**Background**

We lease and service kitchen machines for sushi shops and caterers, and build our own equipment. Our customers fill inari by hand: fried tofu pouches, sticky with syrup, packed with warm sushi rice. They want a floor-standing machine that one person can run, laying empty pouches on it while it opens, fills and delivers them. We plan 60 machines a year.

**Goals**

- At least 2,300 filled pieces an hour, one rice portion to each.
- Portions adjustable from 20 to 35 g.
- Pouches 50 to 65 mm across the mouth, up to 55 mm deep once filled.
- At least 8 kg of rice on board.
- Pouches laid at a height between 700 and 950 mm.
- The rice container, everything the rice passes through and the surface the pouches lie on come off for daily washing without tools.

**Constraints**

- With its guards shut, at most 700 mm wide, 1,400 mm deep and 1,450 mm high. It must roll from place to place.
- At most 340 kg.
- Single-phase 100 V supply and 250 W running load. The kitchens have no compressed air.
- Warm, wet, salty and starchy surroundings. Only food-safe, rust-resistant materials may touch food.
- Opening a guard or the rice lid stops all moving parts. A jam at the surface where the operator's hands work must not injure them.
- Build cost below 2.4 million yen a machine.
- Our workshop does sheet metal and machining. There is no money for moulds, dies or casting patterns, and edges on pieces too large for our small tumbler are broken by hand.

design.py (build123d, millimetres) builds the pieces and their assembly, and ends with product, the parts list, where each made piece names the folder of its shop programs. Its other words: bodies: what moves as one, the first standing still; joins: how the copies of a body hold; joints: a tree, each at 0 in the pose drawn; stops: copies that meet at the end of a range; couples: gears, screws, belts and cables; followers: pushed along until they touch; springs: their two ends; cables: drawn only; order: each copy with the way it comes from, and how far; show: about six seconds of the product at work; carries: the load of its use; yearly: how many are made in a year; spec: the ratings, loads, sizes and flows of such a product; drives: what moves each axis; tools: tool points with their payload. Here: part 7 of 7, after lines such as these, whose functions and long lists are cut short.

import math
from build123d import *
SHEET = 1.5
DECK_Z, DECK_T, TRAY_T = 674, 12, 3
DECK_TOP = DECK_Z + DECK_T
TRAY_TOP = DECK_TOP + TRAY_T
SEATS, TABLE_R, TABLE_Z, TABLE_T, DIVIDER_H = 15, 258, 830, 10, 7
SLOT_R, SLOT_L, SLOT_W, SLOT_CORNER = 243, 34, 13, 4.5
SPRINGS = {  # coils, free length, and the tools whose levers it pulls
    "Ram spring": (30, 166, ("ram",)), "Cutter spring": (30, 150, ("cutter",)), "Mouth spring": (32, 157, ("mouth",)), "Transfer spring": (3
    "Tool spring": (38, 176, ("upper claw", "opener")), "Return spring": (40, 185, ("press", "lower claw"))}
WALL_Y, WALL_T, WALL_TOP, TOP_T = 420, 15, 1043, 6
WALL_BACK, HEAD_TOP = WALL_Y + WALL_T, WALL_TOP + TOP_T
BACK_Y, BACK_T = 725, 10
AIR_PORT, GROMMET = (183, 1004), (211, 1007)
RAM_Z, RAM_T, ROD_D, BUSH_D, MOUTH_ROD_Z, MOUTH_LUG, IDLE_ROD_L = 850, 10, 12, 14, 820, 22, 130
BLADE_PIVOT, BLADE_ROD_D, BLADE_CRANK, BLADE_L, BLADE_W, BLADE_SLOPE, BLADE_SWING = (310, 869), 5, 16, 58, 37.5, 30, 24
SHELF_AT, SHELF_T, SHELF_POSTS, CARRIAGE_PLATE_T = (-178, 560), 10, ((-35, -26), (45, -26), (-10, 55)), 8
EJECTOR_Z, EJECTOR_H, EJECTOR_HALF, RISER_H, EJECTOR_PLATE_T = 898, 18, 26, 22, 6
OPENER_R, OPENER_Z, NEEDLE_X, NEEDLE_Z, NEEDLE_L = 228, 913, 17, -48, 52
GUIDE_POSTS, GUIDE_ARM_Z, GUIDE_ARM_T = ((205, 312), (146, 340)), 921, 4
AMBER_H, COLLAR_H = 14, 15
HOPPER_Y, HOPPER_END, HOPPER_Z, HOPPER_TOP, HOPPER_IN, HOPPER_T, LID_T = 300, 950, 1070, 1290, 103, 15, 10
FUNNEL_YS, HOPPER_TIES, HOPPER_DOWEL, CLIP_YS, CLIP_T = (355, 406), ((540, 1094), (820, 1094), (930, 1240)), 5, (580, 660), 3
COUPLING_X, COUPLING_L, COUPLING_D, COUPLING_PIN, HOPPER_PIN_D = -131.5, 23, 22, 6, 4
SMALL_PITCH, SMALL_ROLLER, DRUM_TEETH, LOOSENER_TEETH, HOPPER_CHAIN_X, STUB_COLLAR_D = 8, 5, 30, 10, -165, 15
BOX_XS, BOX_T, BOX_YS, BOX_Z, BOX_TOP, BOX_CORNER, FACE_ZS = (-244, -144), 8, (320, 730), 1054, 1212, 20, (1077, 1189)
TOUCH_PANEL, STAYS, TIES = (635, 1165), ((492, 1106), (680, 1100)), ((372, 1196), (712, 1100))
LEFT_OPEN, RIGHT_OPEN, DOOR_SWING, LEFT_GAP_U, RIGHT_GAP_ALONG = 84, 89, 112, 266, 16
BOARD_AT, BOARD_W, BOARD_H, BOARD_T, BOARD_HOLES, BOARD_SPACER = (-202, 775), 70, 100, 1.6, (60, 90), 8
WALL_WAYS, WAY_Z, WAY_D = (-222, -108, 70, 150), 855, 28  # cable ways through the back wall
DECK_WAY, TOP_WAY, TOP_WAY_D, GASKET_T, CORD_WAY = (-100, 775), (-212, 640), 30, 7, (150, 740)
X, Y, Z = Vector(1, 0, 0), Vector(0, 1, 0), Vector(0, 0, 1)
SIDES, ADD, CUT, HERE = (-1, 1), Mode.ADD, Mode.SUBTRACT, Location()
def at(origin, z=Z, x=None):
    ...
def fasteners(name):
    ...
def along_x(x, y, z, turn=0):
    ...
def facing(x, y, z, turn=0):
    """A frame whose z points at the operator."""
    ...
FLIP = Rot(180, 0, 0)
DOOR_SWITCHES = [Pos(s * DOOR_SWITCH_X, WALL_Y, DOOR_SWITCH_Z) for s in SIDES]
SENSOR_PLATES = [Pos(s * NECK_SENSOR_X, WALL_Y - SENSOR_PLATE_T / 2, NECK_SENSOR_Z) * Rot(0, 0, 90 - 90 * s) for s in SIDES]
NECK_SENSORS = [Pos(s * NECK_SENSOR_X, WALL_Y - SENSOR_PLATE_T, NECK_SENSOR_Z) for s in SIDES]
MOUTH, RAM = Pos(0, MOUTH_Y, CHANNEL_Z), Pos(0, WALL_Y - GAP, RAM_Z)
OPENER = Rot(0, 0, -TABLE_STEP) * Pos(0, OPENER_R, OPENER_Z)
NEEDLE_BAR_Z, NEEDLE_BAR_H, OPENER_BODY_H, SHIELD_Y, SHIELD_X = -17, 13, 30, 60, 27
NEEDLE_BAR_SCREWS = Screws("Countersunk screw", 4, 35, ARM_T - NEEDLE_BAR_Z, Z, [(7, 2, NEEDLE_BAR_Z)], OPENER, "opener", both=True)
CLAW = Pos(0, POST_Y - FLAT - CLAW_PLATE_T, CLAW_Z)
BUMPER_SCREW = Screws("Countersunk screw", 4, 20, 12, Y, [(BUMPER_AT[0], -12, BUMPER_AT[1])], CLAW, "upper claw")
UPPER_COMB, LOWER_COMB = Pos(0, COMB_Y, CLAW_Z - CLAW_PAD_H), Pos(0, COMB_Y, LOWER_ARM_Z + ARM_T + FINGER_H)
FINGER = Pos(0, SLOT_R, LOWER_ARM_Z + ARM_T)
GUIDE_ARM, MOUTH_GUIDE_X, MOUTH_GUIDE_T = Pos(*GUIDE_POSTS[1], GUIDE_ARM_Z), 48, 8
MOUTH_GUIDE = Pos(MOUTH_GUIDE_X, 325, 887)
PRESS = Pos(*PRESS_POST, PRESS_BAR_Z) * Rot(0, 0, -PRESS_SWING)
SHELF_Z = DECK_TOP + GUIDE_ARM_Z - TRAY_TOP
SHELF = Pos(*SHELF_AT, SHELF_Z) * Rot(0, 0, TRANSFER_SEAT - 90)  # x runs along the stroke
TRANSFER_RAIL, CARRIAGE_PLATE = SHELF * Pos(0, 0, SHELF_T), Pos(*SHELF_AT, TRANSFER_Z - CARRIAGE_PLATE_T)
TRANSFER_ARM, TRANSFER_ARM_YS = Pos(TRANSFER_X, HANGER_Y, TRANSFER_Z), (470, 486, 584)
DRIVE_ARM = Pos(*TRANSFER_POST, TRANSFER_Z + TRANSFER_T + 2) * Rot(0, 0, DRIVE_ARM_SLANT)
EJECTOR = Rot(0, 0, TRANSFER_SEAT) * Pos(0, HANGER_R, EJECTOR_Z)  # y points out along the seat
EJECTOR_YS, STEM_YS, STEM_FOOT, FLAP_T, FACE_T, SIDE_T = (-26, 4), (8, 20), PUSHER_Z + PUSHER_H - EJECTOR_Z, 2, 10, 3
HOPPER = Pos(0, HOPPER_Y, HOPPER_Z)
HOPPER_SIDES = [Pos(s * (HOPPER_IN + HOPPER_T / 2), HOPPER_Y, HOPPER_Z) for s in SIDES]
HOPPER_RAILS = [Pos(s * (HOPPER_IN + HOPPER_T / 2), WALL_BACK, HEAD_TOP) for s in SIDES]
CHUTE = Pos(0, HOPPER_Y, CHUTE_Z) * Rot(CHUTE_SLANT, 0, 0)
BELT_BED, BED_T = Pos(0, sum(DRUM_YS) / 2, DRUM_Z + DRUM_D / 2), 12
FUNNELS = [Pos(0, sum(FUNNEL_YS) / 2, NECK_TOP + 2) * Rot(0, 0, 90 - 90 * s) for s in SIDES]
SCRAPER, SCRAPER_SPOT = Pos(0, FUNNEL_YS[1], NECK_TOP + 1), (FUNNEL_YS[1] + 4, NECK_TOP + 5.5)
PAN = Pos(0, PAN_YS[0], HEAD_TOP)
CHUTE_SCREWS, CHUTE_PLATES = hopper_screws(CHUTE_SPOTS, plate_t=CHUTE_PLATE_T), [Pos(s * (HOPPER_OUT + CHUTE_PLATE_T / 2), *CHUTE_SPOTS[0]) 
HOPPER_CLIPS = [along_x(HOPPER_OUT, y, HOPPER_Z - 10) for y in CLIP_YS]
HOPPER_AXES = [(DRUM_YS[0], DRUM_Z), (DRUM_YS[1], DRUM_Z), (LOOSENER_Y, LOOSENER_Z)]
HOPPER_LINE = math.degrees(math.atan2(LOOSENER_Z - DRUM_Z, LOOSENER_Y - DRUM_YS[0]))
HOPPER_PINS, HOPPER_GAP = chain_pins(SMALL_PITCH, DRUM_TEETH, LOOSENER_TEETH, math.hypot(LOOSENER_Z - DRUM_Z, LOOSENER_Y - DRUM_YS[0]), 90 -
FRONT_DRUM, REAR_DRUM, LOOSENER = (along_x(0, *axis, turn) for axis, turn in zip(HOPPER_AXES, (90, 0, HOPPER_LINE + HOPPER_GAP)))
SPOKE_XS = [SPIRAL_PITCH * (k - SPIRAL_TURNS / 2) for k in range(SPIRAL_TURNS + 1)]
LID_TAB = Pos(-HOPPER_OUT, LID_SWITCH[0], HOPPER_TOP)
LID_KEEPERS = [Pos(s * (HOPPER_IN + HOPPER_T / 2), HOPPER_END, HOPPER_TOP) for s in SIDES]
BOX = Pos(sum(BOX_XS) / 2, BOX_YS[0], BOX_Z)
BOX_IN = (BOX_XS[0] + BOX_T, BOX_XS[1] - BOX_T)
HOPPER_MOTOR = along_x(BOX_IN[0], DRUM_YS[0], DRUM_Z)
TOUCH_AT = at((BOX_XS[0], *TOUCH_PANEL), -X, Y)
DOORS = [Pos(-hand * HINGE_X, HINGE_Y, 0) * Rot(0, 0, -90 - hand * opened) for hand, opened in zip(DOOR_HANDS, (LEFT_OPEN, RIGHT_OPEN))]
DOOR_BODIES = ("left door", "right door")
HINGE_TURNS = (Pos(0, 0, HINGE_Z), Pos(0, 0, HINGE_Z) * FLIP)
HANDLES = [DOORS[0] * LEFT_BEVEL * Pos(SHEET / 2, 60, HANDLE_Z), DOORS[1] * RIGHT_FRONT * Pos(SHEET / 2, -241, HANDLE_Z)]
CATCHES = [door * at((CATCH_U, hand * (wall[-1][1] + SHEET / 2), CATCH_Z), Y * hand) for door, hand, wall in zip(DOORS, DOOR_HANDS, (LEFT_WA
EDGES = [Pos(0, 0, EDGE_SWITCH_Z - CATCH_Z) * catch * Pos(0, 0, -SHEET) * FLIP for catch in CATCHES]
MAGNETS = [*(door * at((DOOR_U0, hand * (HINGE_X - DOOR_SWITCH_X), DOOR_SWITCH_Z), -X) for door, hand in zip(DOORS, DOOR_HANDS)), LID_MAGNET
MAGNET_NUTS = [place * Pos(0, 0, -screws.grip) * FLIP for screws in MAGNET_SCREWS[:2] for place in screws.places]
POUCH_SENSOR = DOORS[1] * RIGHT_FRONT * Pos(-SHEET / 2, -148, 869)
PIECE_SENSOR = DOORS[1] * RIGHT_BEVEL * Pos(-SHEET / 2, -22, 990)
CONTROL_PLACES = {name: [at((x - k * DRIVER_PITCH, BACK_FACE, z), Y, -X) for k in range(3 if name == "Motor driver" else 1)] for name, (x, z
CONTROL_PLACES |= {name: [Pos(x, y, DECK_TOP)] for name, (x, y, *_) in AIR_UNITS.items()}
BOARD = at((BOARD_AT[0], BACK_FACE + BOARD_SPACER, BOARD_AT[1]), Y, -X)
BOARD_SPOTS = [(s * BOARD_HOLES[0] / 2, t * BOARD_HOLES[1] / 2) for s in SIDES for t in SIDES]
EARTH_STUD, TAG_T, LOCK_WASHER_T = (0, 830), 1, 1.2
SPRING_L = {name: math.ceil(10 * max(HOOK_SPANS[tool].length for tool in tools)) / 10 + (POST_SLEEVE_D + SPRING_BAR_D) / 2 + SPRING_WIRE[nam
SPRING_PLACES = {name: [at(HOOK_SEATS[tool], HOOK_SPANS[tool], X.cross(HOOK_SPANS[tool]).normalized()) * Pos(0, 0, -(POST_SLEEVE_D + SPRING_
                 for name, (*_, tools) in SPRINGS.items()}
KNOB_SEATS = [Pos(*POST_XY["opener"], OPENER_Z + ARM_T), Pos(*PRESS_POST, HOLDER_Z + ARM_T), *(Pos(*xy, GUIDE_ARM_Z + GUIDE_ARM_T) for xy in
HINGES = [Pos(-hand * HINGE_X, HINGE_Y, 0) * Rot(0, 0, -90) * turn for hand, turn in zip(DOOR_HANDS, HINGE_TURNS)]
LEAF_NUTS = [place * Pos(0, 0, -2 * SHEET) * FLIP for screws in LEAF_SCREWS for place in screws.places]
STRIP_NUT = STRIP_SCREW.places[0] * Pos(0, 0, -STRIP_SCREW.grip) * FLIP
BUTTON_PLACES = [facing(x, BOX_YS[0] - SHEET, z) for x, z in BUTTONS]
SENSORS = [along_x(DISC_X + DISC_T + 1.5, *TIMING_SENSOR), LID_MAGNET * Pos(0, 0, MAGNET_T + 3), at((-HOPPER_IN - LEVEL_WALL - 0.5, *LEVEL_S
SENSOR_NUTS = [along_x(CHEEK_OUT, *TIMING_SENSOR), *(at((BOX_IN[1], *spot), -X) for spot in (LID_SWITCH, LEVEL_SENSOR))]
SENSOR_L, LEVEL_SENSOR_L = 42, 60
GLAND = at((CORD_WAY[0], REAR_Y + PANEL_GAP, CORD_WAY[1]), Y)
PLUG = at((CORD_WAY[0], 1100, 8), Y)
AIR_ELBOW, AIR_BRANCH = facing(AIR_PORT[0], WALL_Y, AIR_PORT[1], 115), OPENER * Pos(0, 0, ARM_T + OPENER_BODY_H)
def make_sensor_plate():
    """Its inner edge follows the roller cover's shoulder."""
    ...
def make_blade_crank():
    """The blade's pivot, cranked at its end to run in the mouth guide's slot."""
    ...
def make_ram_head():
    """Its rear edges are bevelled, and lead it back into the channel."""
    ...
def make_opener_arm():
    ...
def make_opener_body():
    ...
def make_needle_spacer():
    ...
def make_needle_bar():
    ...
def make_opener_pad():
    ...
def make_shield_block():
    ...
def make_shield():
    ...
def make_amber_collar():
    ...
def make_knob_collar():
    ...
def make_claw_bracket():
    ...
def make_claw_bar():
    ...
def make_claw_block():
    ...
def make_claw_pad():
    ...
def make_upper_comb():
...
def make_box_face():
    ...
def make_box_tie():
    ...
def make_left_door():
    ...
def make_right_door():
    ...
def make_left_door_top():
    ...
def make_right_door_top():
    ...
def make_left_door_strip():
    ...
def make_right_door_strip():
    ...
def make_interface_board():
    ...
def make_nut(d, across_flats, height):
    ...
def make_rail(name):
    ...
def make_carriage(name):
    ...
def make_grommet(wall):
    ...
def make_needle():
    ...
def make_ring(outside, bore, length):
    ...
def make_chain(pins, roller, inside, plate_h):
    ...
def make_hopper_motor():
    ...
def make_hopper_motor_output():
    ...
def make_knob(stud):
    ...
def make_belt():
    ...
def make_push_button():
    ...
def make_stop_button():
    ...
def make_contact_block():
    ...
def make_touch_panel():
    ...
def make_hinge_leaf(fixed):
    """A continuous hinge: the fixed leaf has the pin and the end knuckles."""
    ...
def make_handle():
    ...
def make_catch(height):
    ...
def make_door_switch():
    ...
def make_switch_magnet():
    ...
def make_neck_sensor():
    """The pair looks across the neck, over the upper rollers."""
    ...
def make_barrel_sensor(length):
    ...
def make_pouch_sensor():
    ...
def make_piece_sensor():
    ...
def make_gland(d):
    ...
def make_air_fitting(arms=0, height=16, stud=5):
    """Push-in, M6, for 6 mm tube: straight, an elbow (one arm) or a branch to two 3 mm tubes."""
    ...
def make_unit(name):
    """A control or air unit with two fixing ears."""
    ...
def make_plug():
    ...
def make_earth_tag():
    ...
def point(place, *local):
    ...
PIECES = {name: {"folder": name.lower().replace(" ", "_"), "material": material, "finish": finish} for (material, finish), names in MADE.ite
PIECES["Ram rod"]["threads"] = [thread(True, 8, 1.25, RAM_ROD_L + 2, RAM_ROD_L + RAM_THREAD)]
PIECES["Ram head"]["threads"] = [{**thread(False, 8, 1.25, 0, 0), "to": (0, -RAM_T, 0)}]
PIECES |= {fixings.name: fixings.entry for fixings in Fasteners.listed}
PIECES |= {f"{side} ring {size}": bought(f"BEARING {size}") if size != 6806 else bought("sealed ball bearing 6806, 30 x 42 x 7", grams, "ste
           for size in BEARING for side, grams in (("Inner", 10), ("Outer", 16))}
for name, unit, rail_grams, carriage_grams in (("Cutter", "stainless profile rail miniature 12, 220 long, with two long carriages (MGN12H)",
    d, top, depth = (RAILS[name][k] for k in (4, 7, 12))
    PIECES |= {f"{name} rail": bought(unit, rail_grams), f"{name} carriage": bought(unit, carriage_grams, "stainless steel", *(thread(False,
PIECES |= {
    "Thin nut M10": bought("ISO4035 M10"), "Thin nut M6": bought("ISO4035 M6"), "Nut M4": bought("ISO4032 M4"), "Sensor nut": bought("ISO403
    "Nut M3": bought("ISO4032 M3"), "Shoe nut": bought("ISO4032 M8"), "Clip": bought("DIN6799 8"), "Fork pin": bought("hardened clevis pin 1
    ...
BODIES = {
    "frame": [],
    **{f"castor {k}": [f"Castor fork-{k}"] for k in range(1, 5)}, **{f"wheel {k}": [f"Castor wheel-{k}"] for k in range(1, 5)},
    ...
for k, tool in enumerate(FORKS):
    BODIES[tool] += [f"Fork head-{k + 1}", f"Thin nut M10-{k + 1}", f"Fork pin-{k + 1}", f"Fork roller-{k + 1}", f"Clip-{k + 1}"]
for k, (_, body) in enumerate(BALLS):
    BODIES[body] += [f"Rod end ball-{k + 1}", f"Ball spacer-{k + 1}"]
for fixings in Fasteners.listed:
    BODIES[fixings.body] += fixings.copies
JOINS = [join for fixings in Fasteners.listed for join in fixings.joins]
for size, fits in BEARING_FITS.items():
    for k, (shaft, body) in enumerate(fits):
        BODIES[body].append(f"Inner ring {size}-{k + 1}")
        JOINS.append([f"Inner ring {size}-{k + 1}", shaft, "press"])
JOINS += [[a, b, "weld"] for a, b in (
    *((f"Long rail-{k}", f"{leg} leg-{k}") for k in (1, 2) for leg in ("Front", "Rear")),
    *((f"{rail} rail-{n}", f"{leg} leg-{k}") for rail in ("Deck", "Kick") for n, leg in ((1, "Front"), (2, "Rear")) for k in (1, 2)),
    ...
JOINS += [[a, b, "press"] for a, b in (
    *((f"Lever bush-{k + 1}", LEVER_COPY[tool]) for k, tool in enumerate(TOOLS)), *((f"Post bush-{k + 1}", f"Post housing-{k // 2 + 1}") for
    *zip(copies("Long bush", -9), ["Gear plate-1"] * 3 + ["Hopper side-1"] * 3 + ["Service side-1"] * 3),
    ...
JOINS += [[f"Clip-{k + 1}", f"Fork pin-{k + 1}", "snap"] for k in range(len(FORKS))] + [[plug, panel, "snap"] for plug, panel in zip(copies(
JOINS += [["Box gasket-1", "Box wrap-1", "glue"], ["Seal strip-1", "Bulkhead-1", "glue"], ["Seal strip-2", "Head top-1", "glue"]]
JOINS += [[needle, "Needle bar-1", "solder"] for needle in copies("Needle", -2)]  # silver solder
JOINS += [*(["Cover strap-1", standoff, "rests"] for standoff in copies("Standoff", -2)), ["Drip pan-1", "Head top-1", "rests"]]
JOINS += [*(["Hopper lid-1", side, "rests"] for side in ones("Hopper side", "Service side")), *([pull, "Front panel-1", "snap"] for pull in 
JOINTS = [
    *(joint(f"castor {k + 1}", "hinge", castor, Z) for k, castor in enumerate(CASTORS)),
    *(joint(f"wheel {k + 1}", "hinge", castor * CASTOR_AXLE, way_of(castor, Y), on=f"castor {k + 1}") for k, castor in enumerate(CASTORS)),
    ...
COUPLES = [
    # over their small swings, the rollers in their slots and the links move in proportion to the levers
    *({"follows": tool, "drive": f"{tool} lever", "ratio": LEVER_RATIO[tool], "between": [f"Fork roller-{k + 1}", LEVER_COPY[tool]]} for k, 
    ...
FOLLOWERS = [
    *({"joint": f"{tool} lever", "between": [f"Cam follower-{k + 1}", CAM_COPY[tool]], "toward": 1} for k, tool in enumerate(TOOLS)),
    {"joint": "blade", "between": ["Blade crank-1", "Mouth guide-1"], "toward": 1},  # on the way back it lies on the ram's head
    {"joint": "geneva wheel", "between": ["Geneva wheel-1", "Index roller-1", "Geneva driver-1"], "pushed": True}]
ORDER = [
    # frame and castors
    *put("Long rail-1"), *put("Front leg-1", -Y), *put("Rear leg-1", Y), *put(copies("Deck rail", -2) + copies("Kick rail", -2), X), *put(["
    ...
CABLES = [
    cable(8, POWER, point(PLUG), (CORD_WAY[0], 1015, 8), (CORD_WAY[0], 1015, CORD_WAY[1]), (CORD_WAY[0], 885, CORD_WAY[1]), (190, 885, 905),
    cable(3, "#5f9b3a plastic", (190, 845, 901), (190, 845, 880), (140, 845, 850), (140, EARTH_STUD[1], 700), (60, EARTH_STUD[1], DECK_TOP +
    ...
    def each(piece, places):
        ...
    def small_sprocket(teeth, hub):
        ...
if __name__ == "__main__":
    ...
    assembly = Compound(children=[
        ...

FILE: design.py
        along_x(0, *BLADE_PIVOT, BLADE_SWING / 2) * make_blade_crank(),  # Blade crank-1
        RAM * make_ram_head(),  # Ram head-1
        OPENER * make_opener_arm(),  # Opener arm-1
        OPENER * make_opener_body(),  # Opener body-1
        *each(make_needle_spacer(), [place * FLIP * Pos(0, 0, NEEDLE_BAR_H) for place in NEEDLE_BAR_SCREWS.places]),  # Needle spacer
        OPENER * make_needle_bar(),  # Needle bar-1
        *each(make_needle(), [OPENER * Pos(s * NEEDLE_X, 0, NEEDLE_Z) for s in SIDES]),  # Needle
        OPENER * make_opener_pad(),  # Opener pad-1
        OPENER * make_shield_block(),  # Shield block-1
        OPENER * make_shield(),  # Shield-1
        AIR_BRANCH * make_air_fitting(2, 44, 12),  # Air branch-1
        AIR_ELBOW * make_air_fitting(1),  # Air elbow-1
        at((AIR_PORT[0], WALL_BACK, AIR_PORT[1]), Y) * make_air_fitting(),  # Air fitting-1
        *each(make_amber_collar(), KNOB_SEATS),  # Amber collar
        *each(make_knob_collar(), [place * Pos(0, 0, AMBER_H) for place in KNOB_SEATS[:2]]),  # Knob collar
        *each(make_knob(45), [place * Pos(0, 0, AMBER_H + COLLAR_H) for place in KNOB_SEATS[:2]]),  # Long knob
        *each(make_knob(35), [place * Pos(0, 0, AMBER_H) for place in KNOB_SEATS[2:]]),  # Short knob
        CLAW * make_claw_bracket(),  # Claw bracket-1
        CLAW * make_claw_bar(),  # Claw bar-1
        CLAW * make_claw_block(),  # Claw block-1
        CLAW * make_claw_pad(),  # Claw pad-1
        UPPER_COMB * make_upper_comb(),  # Upper comb-1
        LOWER_COMB * make_lower_comb(),  # Lower comb-1
        BUMPER_SCREW.places[0] * make_bumper(),  # Bumper-1
        FINGER * make_lower_claw_arm(),  # Lower claw arm-1
        FINGER * make_claw_finger(),  # Claw finger-1
        *each(make_guide_post(), [*(Pos(*xy, TRAY_TOP) for xy in GUIDE_POSTS), *(SHELF * Pos(*xy, DECK_TOP - SHELF_Z) for xy in SHELF_POSTS)]),  # Guide post
        GUIDE_ARM * make_guide_arm(),  # Guide arm-1
        MOUTH_GUIDE * make_mouth_guide(),  # Mouth guide-1
        PRESS * make_press_holder(),  # Press holder-1
        PRESS * make_press_drop(),  # Press drop-1
        PRESS * make_press_bar(),  # Press bar-1
        PRESS * make_press_nose(),  # Press nose-1
        PRESS * make_press_shoe(),  # Press shoe-1
        SHELF * make_shelf(),  # Shelf-1
        TRANSFER_RAIL * make_rail("Transfer"),  # Transfer rail-1
        TRANSFER_RAIL * make_carriage("Transfer"),  # Transfer carriage-1
        CARRIAGE_PLATE * make_carriage_plate(),  # Carriage plate-1
        DRIVE_ARM * make_drive_arm(),  # Drive arm-1
        TRANSFER_ARM * make_transfer_arm(),  # Transfer arm-1
        TRANSFER_ARM * make_hanger(),  # Hanger-1
        EJECTOR * make_hanger_plate(),  # Hanger plate-1
        EJECTOR * make_riser(),  # Riser-1
        EJECTOR * make_ejector_body(),  # Ejector body-1
        EJECTOR * make_flap(),  # Flap-1
        EJECTOR * make_flap_strip(),  # Flap strip-1
        *each(make_ejector_side(), [EJECTOR * Pos(-2 * EJECTOR_HALF - SIDE_T, 0, 0), EJECTOR]),  # Ejector side
        EJECTOR * make_pusher_stem(),  # Pusher stem-1
        EJECTOR * make_pusher(),  # Pusher-1
        HOPPER_SIDES[0] * make_hopper_side(),  # Hopper side-1
        HOPPER_SIDES[1] * make_service_side(),  # Service side-1
        *each(make_hopper_tie(), [along_x(-HOPPER_IN, *tie) for tie in HOPPER_TIES]),  # Hopper tie
        *each(make_hopper_clip(), HOPPER_CLIPS),  # Hopper clip
        SCRAPER * make_scraper(),  # Scraper-1
        PAN * make_drip_pan(),  # Drip pan-1
        LID_TAB * make_lid_tab(),  # Lid tab-1
        *each(make_lid_keeper(), LID_KEEPERS),  # Lid keeper
        HOPPER * make_hopper_front(),  # Hopper front-1
        CHUTE * make_chute(),  # Chute-1
        *each(make_funnel(), FUNNELS),  # Funnel
        BELT_BED * make_belt_bed(),  # Belt bed-1
        HOPPER * make_hopper_back(),  # Hopper back-1
        HOPPER * make_hopper_lid(),  # Hopper lid-1
        *each(make_hopper_rail(), HOPPER_RAILS),  # Hopper rail
        FRONT_DRUM * make_front_drum(),  # Front drum-1
        REAR_DRUM * make_rear_drum(),  # Rear drum-1
        along_x(0, *HOPPER_AXES[0]) * make_belt(),  # Belt-1
        LOOSENER * make_loosener_shaft(),  # Loosener shaft-1
        *each(make_spoke(), [LOOSENER * at((0, 0, z), X) for z in SPOKE_XS]),  # Spoke
        LOOSENER * make_spiral(),  # Spiral-1
        *each(make_coupling(), [place * Pos(0, 0, COUPLING_X) for place in (FRONT_DRUM, LOOSENER)]),  # Coupling
        LOOSENER * make_loosener_stub(),  # Loosener stub-1
        *each(make_stay(), [along_x(BOX_XS[1], *stay) for stay in STAYS]),  # Stay

        BOX * make_box_outer_plate(),  # Box outer plate-1
        BOX * make_box_inner_plate(),  # Box inner plate-1
        BOX * make_box_wrap(),  # Box wrap-1
        BOX * make_box_face(),  # Box face-1
        *each(make_box_tie(), [along_x(BOX_IN[0], *tie) for tie in TIES]),  # Box tie
        HOPPER_MOTOR * make_hopper_motor(),  # Hopper motor-1
        FRONT_DRUM * make_hopper_motor_output(),  # Hopper motor output-1
        FRONT_DRUM * Pos(0, 0, HOPPER_CHAIN_X) * small_sprocket(DRUM_TEETH, 22),  # Drum sprocket-1
        LOOSENER * Pos(0, 0, HOPPER_CHAIN_X) * small_sprocket(LOOSENER_TEETH, 18),  # Loosener sprocket-1
        along_x(HOPPER_CHAIN_X, *HOPPER_AXES[0], HOPPER_LINE) * make_chain(HOPPER_PINS, SMALL_ROLLER, 3, 7),  # Hopper chain-1
        BUTTON_PLACES[0] * make_push_button(),  # Start button-1
        BUTTON_PLACES[1] * make_push_button(),  # Reset button-1
        BUTTON_PLACES[2] * make_stop_button(),  # Stop button-1
        *each(make_contact_block(), BUTTON_PLACES),  # Contact block
        TOUCH_AT * make_touch_panel(),  # Touch panel-1
        DOORS[0] * make_left_door(),  # Left door-1
        DOORS[0] * make_left_door_top(),  # Left door top-1
        DOORS[0] * make_left_door_strip(),  # Left door strip-1
        DOORS[1] * make_right_door(),  # Right door-1
        DOORS[1] * make_right_door_top(),  # Right door top-1
        DOORS[1] * make_right_door_strip(),  # Right door strip-1
        *each(make_hinge_leaf(True), HINGES),  # Fixed leaf
        *each(make_hinge_leaf(False), [door * turn for door, turn in zip(DOORS, HINGE_TURNS)]),  # Door leaf
        *each(make_nut(4, 7, 3.2), [*LEAF_NUTS, STRIP_NUT]),  # Nut M4
        *each(make_handle(), HANDLES),  # Handle
        CATCHES[0] * make_catch(5),  # Magnet catch-1
        CATCHES[1] * make_catch(4.4),  # Strike-1
        EDGES[0] * make_catch(5),  # Edge magnet-1
        EDGES[1] * make_catch(5),  # Edge switch-1
        POUCH_SENSOR * make_pouch_sensor(),  # Pouch sensor-1
        PIECE_SENSOR * make_piece_sensor(),  # Piece sensor-1
        *each(make_door_switch(), DOOR_SWITCHES),  # Door switch
        *each(make_switch_magnet(), MAGNETS),  # Switch magnet
        *each(make_nut(3, 5.5, 2.4), MAGNET_NUTS),  # Nut M3
        *each(make_neck_sensor(), NECK_SENSORS),  # Neck sensor
        *each(make_sensor_plate(), SENSOR_PLATES),  # Sensor plate
        *each(make_chute_plate(), CHUTE_PLATES),  # Chute plate
        SENSORS[0] * make_barrel_sensor(SENSOR_L),  # Timing sensor-1
        SENSORS[1] * make_barrel_sensor(SENSOR_L),  # Lid switch-1
        SENSORS[2] * make_barrel_sensor(LEVEL_SENSOR_L),  # Level sensor-1
        *each(make_nut(12, 18, 6), SENSOR_NUTS),  # Sensor nut
        facing(GROMMET[0], WALL_Y, GROMMET[1], 90) * make_gland(12),  # Door gland-1
        GLAND * make_gland(16),  # Gland-1
        GLAND * Pos(0, 0, -SHEET) * FLIP * make_nut(16, 19, 2.8),  # Gland nut-1
        *each(make_unit("Breaker"), CONTROL_PLACES["Breaker"]),  # Breaker
        *each(make_unit("Noise filter"), CONTROL_PLACES["Noise filter"]),  # Noise filter
        *each(make_unit("Contactor"), CONTROL_PLACES["Contactor"]),  # Contactor
        *each(make_unit("Safety relay"), CONTROL_PLACES["Safety relay"]),  # Safety relay
        *each(make_unit("Controller"), CONTROL_PLACES["Controller"]),  # Controller
        *each(make_unit("Terminal strip"), CONTROL_PLACES["Terminal strip"]),  # Terminal strip
        *each(make_unit("Speed controller"), CONTROL_PLACES["Speed controller"]),  # Speed controller
        *each(make_unit("Power supply"), CONTROL_PLACES["Power supply"]),  # Power supply
        *each(make_unit("Motor driver"), CONTROL_PLACES["Motor driver"]),  # Motor driver
        *each(make_unit("Air pump"), CONTROL_PLACES["Air pump"]),  # Air pump
        *each(make_unit("Air reservoir"), CONTROL_PLACES["Air reservoir"]),  # Air reservoir
        *each(make_unit("Air valve"), CONTROL_PLACES["Air valve"]),  # Air valve
        BOARD * make_interface_board(),  # Interface board-1
        *each(make_ring(6, 3.2, BOARD_SPACER), [BOARD * Pos(*spot, -BOARD_SPACER) for spot in BOARD_SPOTS]),  # Board spacer
        Pos(*EARTH_STUD, DECK_TOP) * Rot(0, 0, 180) * make_earth_tag(),  # Earth tag-1
        Pos(*EARTH_STUD, DECK_TOP + TAG_T) * make_ring(9.2, 5.1, LOCK_WASHER_T),  # Lock washer-1
        *each(make_grommet(BACK_T), [at((x, BACK_Y, WAY_Z), Y) for x in WALL_WAYS]),  # Wall grommet
        Pos(*DECK_WAY, DECK_Z) * make_grommet(DECK_T),  # Deck grommet-1
        Pos(*TOP_WAY, (HEAD_TOP + BOX_Z - GASKET_T) / 2) * make_ring(TOP_WAY_D + 14, TOP_WAY_D - 4, GASKET_T),  # Box gasket-1
        PLUG * make_plug(),  # Mains plug-1
        *fasteners("Bolt M14x30"),  # Bolt M14x30
        *fasteners("Button screw M3x5"),  # Button screw M3x5
        *fasteners("Button screw M3x6"),  # Button screw M3x6
        *fasteners("Button screw M3x8"),  # Button screw M3x8
        *fasteners("Button screw M3x10"),  # Button screw M3x10
        *fasteners("Button screw M3x12"),  # Button screw M3x12
        *fasteners("Button screw M3x16"),  # Button screw M3x16
        *fasteners("Button screw M4x8"),  # Button screw M4x8
        *fasteners("Button screw M4x10"),  # Button screw M4x10
        *fasteners("Button screw M4x12"),  # Button screw M4x12
        *fasteners("Button screw M4x20"),  # Button screw M4x20
        *fasteners("Button screw M4x25"),  # Button screw M4x25
        *fasteners("Button screw M5x10"),  # Button screw M5x10
        *fasteners("Button screw M5x12"),  # Button screw M5x12
        *fasteners("Button screw M5x16"),  # Button screw M5x16
        *fasteners("Button screw M5x30"),  # Button screw M5x30
        *fasteners("Button screw M5x40"),  # Button screw M5x40
        *fasteners("Button screw M6x12"),  # Button screw M6x12
        *fasteners("Button screw M6x20"),  # Button screw M6x20
        *fasteners("Cap screw M3x8"),  # Cap screw M3x8
        *fasteners("Cap screw M3x16"),  # Cap screw M3x16
        *fasteners("Cap screw M4x10"),  # Cap screw M4x10
        *fasteners("Cap screw M4x16"),  # Cap screw M4x16
        *fasteners("Cap screw M4x20"),  # Cap screw M4x20
        *fasteners("Cap screw M4x35"),  # Cap screw M4x35
        *fasteners("Cap screw M5x12"),  # Cap screw M5x12
        *fasteners("Cap screw M5x16"),  # Cap screw M5x16
        *fasteners("Cap screw M5x20"),  # Cap screw M5x20
        *fasteners("Cap screw M5x25"),  # Cap screw M5x25
        *fasteners("Cap screw M6x16"),  # Cap screw M6x16
        *fasteners("Cap screw M6x20"),  # Cap screw M6x20
        *fasteners("Cap screw M6x22"),  # Cap screw M6x22
        *fasteners("Cap screw M6x25"),  # Cap screw M6x25
        *fasteners("Cap screw M6x55"),  # Cap screw M6x55
        *fasteners("Cap screw M8x16"),  # Cap screw M8x16
        *fasteners("Cap screw M8x20"),  # Cap screw M8x20
        *fasteners("Cap screw M8x25"),  # Cap screw M8x25
        *fasteners("Cap screw M8x30"),  # Cap screw M8x30
        *fasteners("Cap screw M8x40"),  # Cap screw M8x40
        *fasteners("Cap screw M8x80"),  # Cap screw M8x80
        *fasteners("Cap screw M8x120"),  # Cap screw M8x120
        *fasteners("Cap screw M10x20"),  # Cap screw M10x20
        *fasteners("Countersunk screw M3x8"),  # Countersunk screw M3x8
        *fasteners("Countersunk screw M4x12"),  # Countersunk screw M4x12
        *fasteners("Countersunk screw M4x16"),  # Countersunk screw M4x16
        *fasteners("Countersunk screw M4x20"),  # Countersunk screw M4x20
        *fasteners("Countersunk screw M4x35"),  # Countersunk screw M4x35
        *fasteners("Countersunk screw M4x45"),  # Countersunk screw M4x45
        *fasteners("Countersunk screw M4x50"),  # Countersunk screw M4x50
        *fasteners("Countersunk screw M5x16"),  # Countersunk screw M5x16
        *fasteners("Countersunk screw M5x20"),  # Countersunk screw M5x20
        *fasteners("Countersunk screw M5x25"),  # Countersunk screw M5x25
        *fasteners("Countersunk screw M6x25"),  # Countersunk screw M6x25
        *fasteners("Countersunk screw M6x30"),  # Countersunk screw M6x30
        *fasteners("Countersunk screw M8x20"),  # Countersunk screw M8x20
        *fasteners("Countersunk screw M8x25"),  # Countersunk screw M8x25
        *fasteners("Pin 4x20"),  # Pin 4x20
        *fasteners("Pin 5x12"),  # Pin 5x12
        *fasteners("Pin 5x20"),  # Pin 5x20
        *fasteners("Pin 6x12"),  # Pin 6x12
        *fasteners("Pin 6x30"),  # Pin 6x30
        *fasteners("Pin 8x12"),  # Pin 8x12
        *fasteners("Rivet nut M5"),  # Rivet nut M5
        *fasteners("Rivet nut M6"),  # Rivet nut M6
        *fasteners("Set screw M5x8"),  # Set screw M5x8
        *fasteners("Set screw M6x6"),  # Set screw M6x6
        *fasteners("Set screw M6x10"),  # Set screw M6x10
        *fasteners("Spring pin 3x20"),  # Spring pin 3x20
        *fasteners("Spring pin 4x22"),  # Spring pin 4x22
        *fasteners("Spring pin 4x28"),  # Spring pin 4x28
        *fasteners("Spring pin 5x28"),  # Spring pin 5x28
        *fasteners("Spring pin 5x36"),  # Spring pin 5x36
        *fasteners("Spring pin 6x36"),  # Spring pin 6x36
        *fasteners("Spring pin 6x45"),  # Spring pin 6x45
        *fasteners("Thumb screw M5x12"),  # Thumb screw M5x12
        *fasteners("Thumb screw M5x20"),  # Thumb screw M5x20
        *fasteners("Thumb screw M6x30"),  # Thumb screw M6x30
    ])

product = {
    "name": "Inari sushi machine",
    "yearly": 60,
    "pieces": PIECES,
    "bodies": BODIES,
    "joins": JOINS,
    "joints": JOINTS,
    "couples": COUPLES,
    "followers": FOLLOWERS,
    "stops": [{"joint": body, "at": -opened, "between": [f"{body.capitalize()} top-1", f"Door stop-{k + 1}"]} for k, (body, opened) in enumerate(zip(DOOR_BODIES, (LEFT_OPEN, RIGHT_OPEN)))],
    "springs": [{"copy": f"{name}-{k + 1}", "from": [f"{tool} lever", point(place)], "to": ["frame", point(place, 0, 0, SPRING_L[name])]}
                for name, (*_, tools) in SPRINGS.items() for k, (tool, place) in enumerate(zip(tools, SPRING_PLACES[name]))],
    "drives": [
        {"joint": "camshaft", "by": ["Main motor-1", "Main motor output-1"], "rated": 14, "peak": 20, "speed": 260, "brake": True},
        {"joint": "upper right", "by": ["Roller motor-1", "Roller motor output-1"], "rated": 5.9, "peak": 8.8, "speed": 180},
        {"joint": "lower left", "by": ["Metering motor-1", "Metering motor output-1"], "rated": 3, "peak": 3.3, "speed": 740},  # its peak is the driver's limit
        {"joint": "conveyor", "by": ["Hopper motor-1", "Hopper motor output-1"], "rated": 20, "peak": 28, "speed": 60}],
    "tools": [{"on": "Turntable-1", "at": (0, SLOT_R, TABLE_Z), "payload_kg": 1.4}, {"on": "Ram head-1", "at": point(RAM, 0, -RAM_T, 0), "payload_kg": 0.09}],
    "carries": [{"on": ["Belt bed-1"], "newtons": 90}],
    "cables": CABLES,
    "order": ORDER,
    "show": [
        *({"move": move, "seconds": seconds, "steady": True} for k in (1, 2) for move, seconds in (
            ({"camshaft": 360 * k - 240, "upper right": -90 * k, "lower left": 180 * k, "conveyor": 45 * k}, 1), ({"camshaft": 360 * k}, 2))),
        {"move": {"left door": -LEFT_OPEN, "right door": -RIGHT_OPEN}, "seconds": 1}],
    # the air's way through the bulkhead; before and after it the air runs in tubes and bought units
    "spec": {"grams": 300000, "volts": 100, "watts": 250,
             "flows": [{"of": "air", "bar": 0.5, "in": (AIR_PORT[0], WALL_BACK + 14, AIR_PORT[1]), "out": point(AIR_ELBOW, 9, 0, 10), "bore": 2.5}]}}
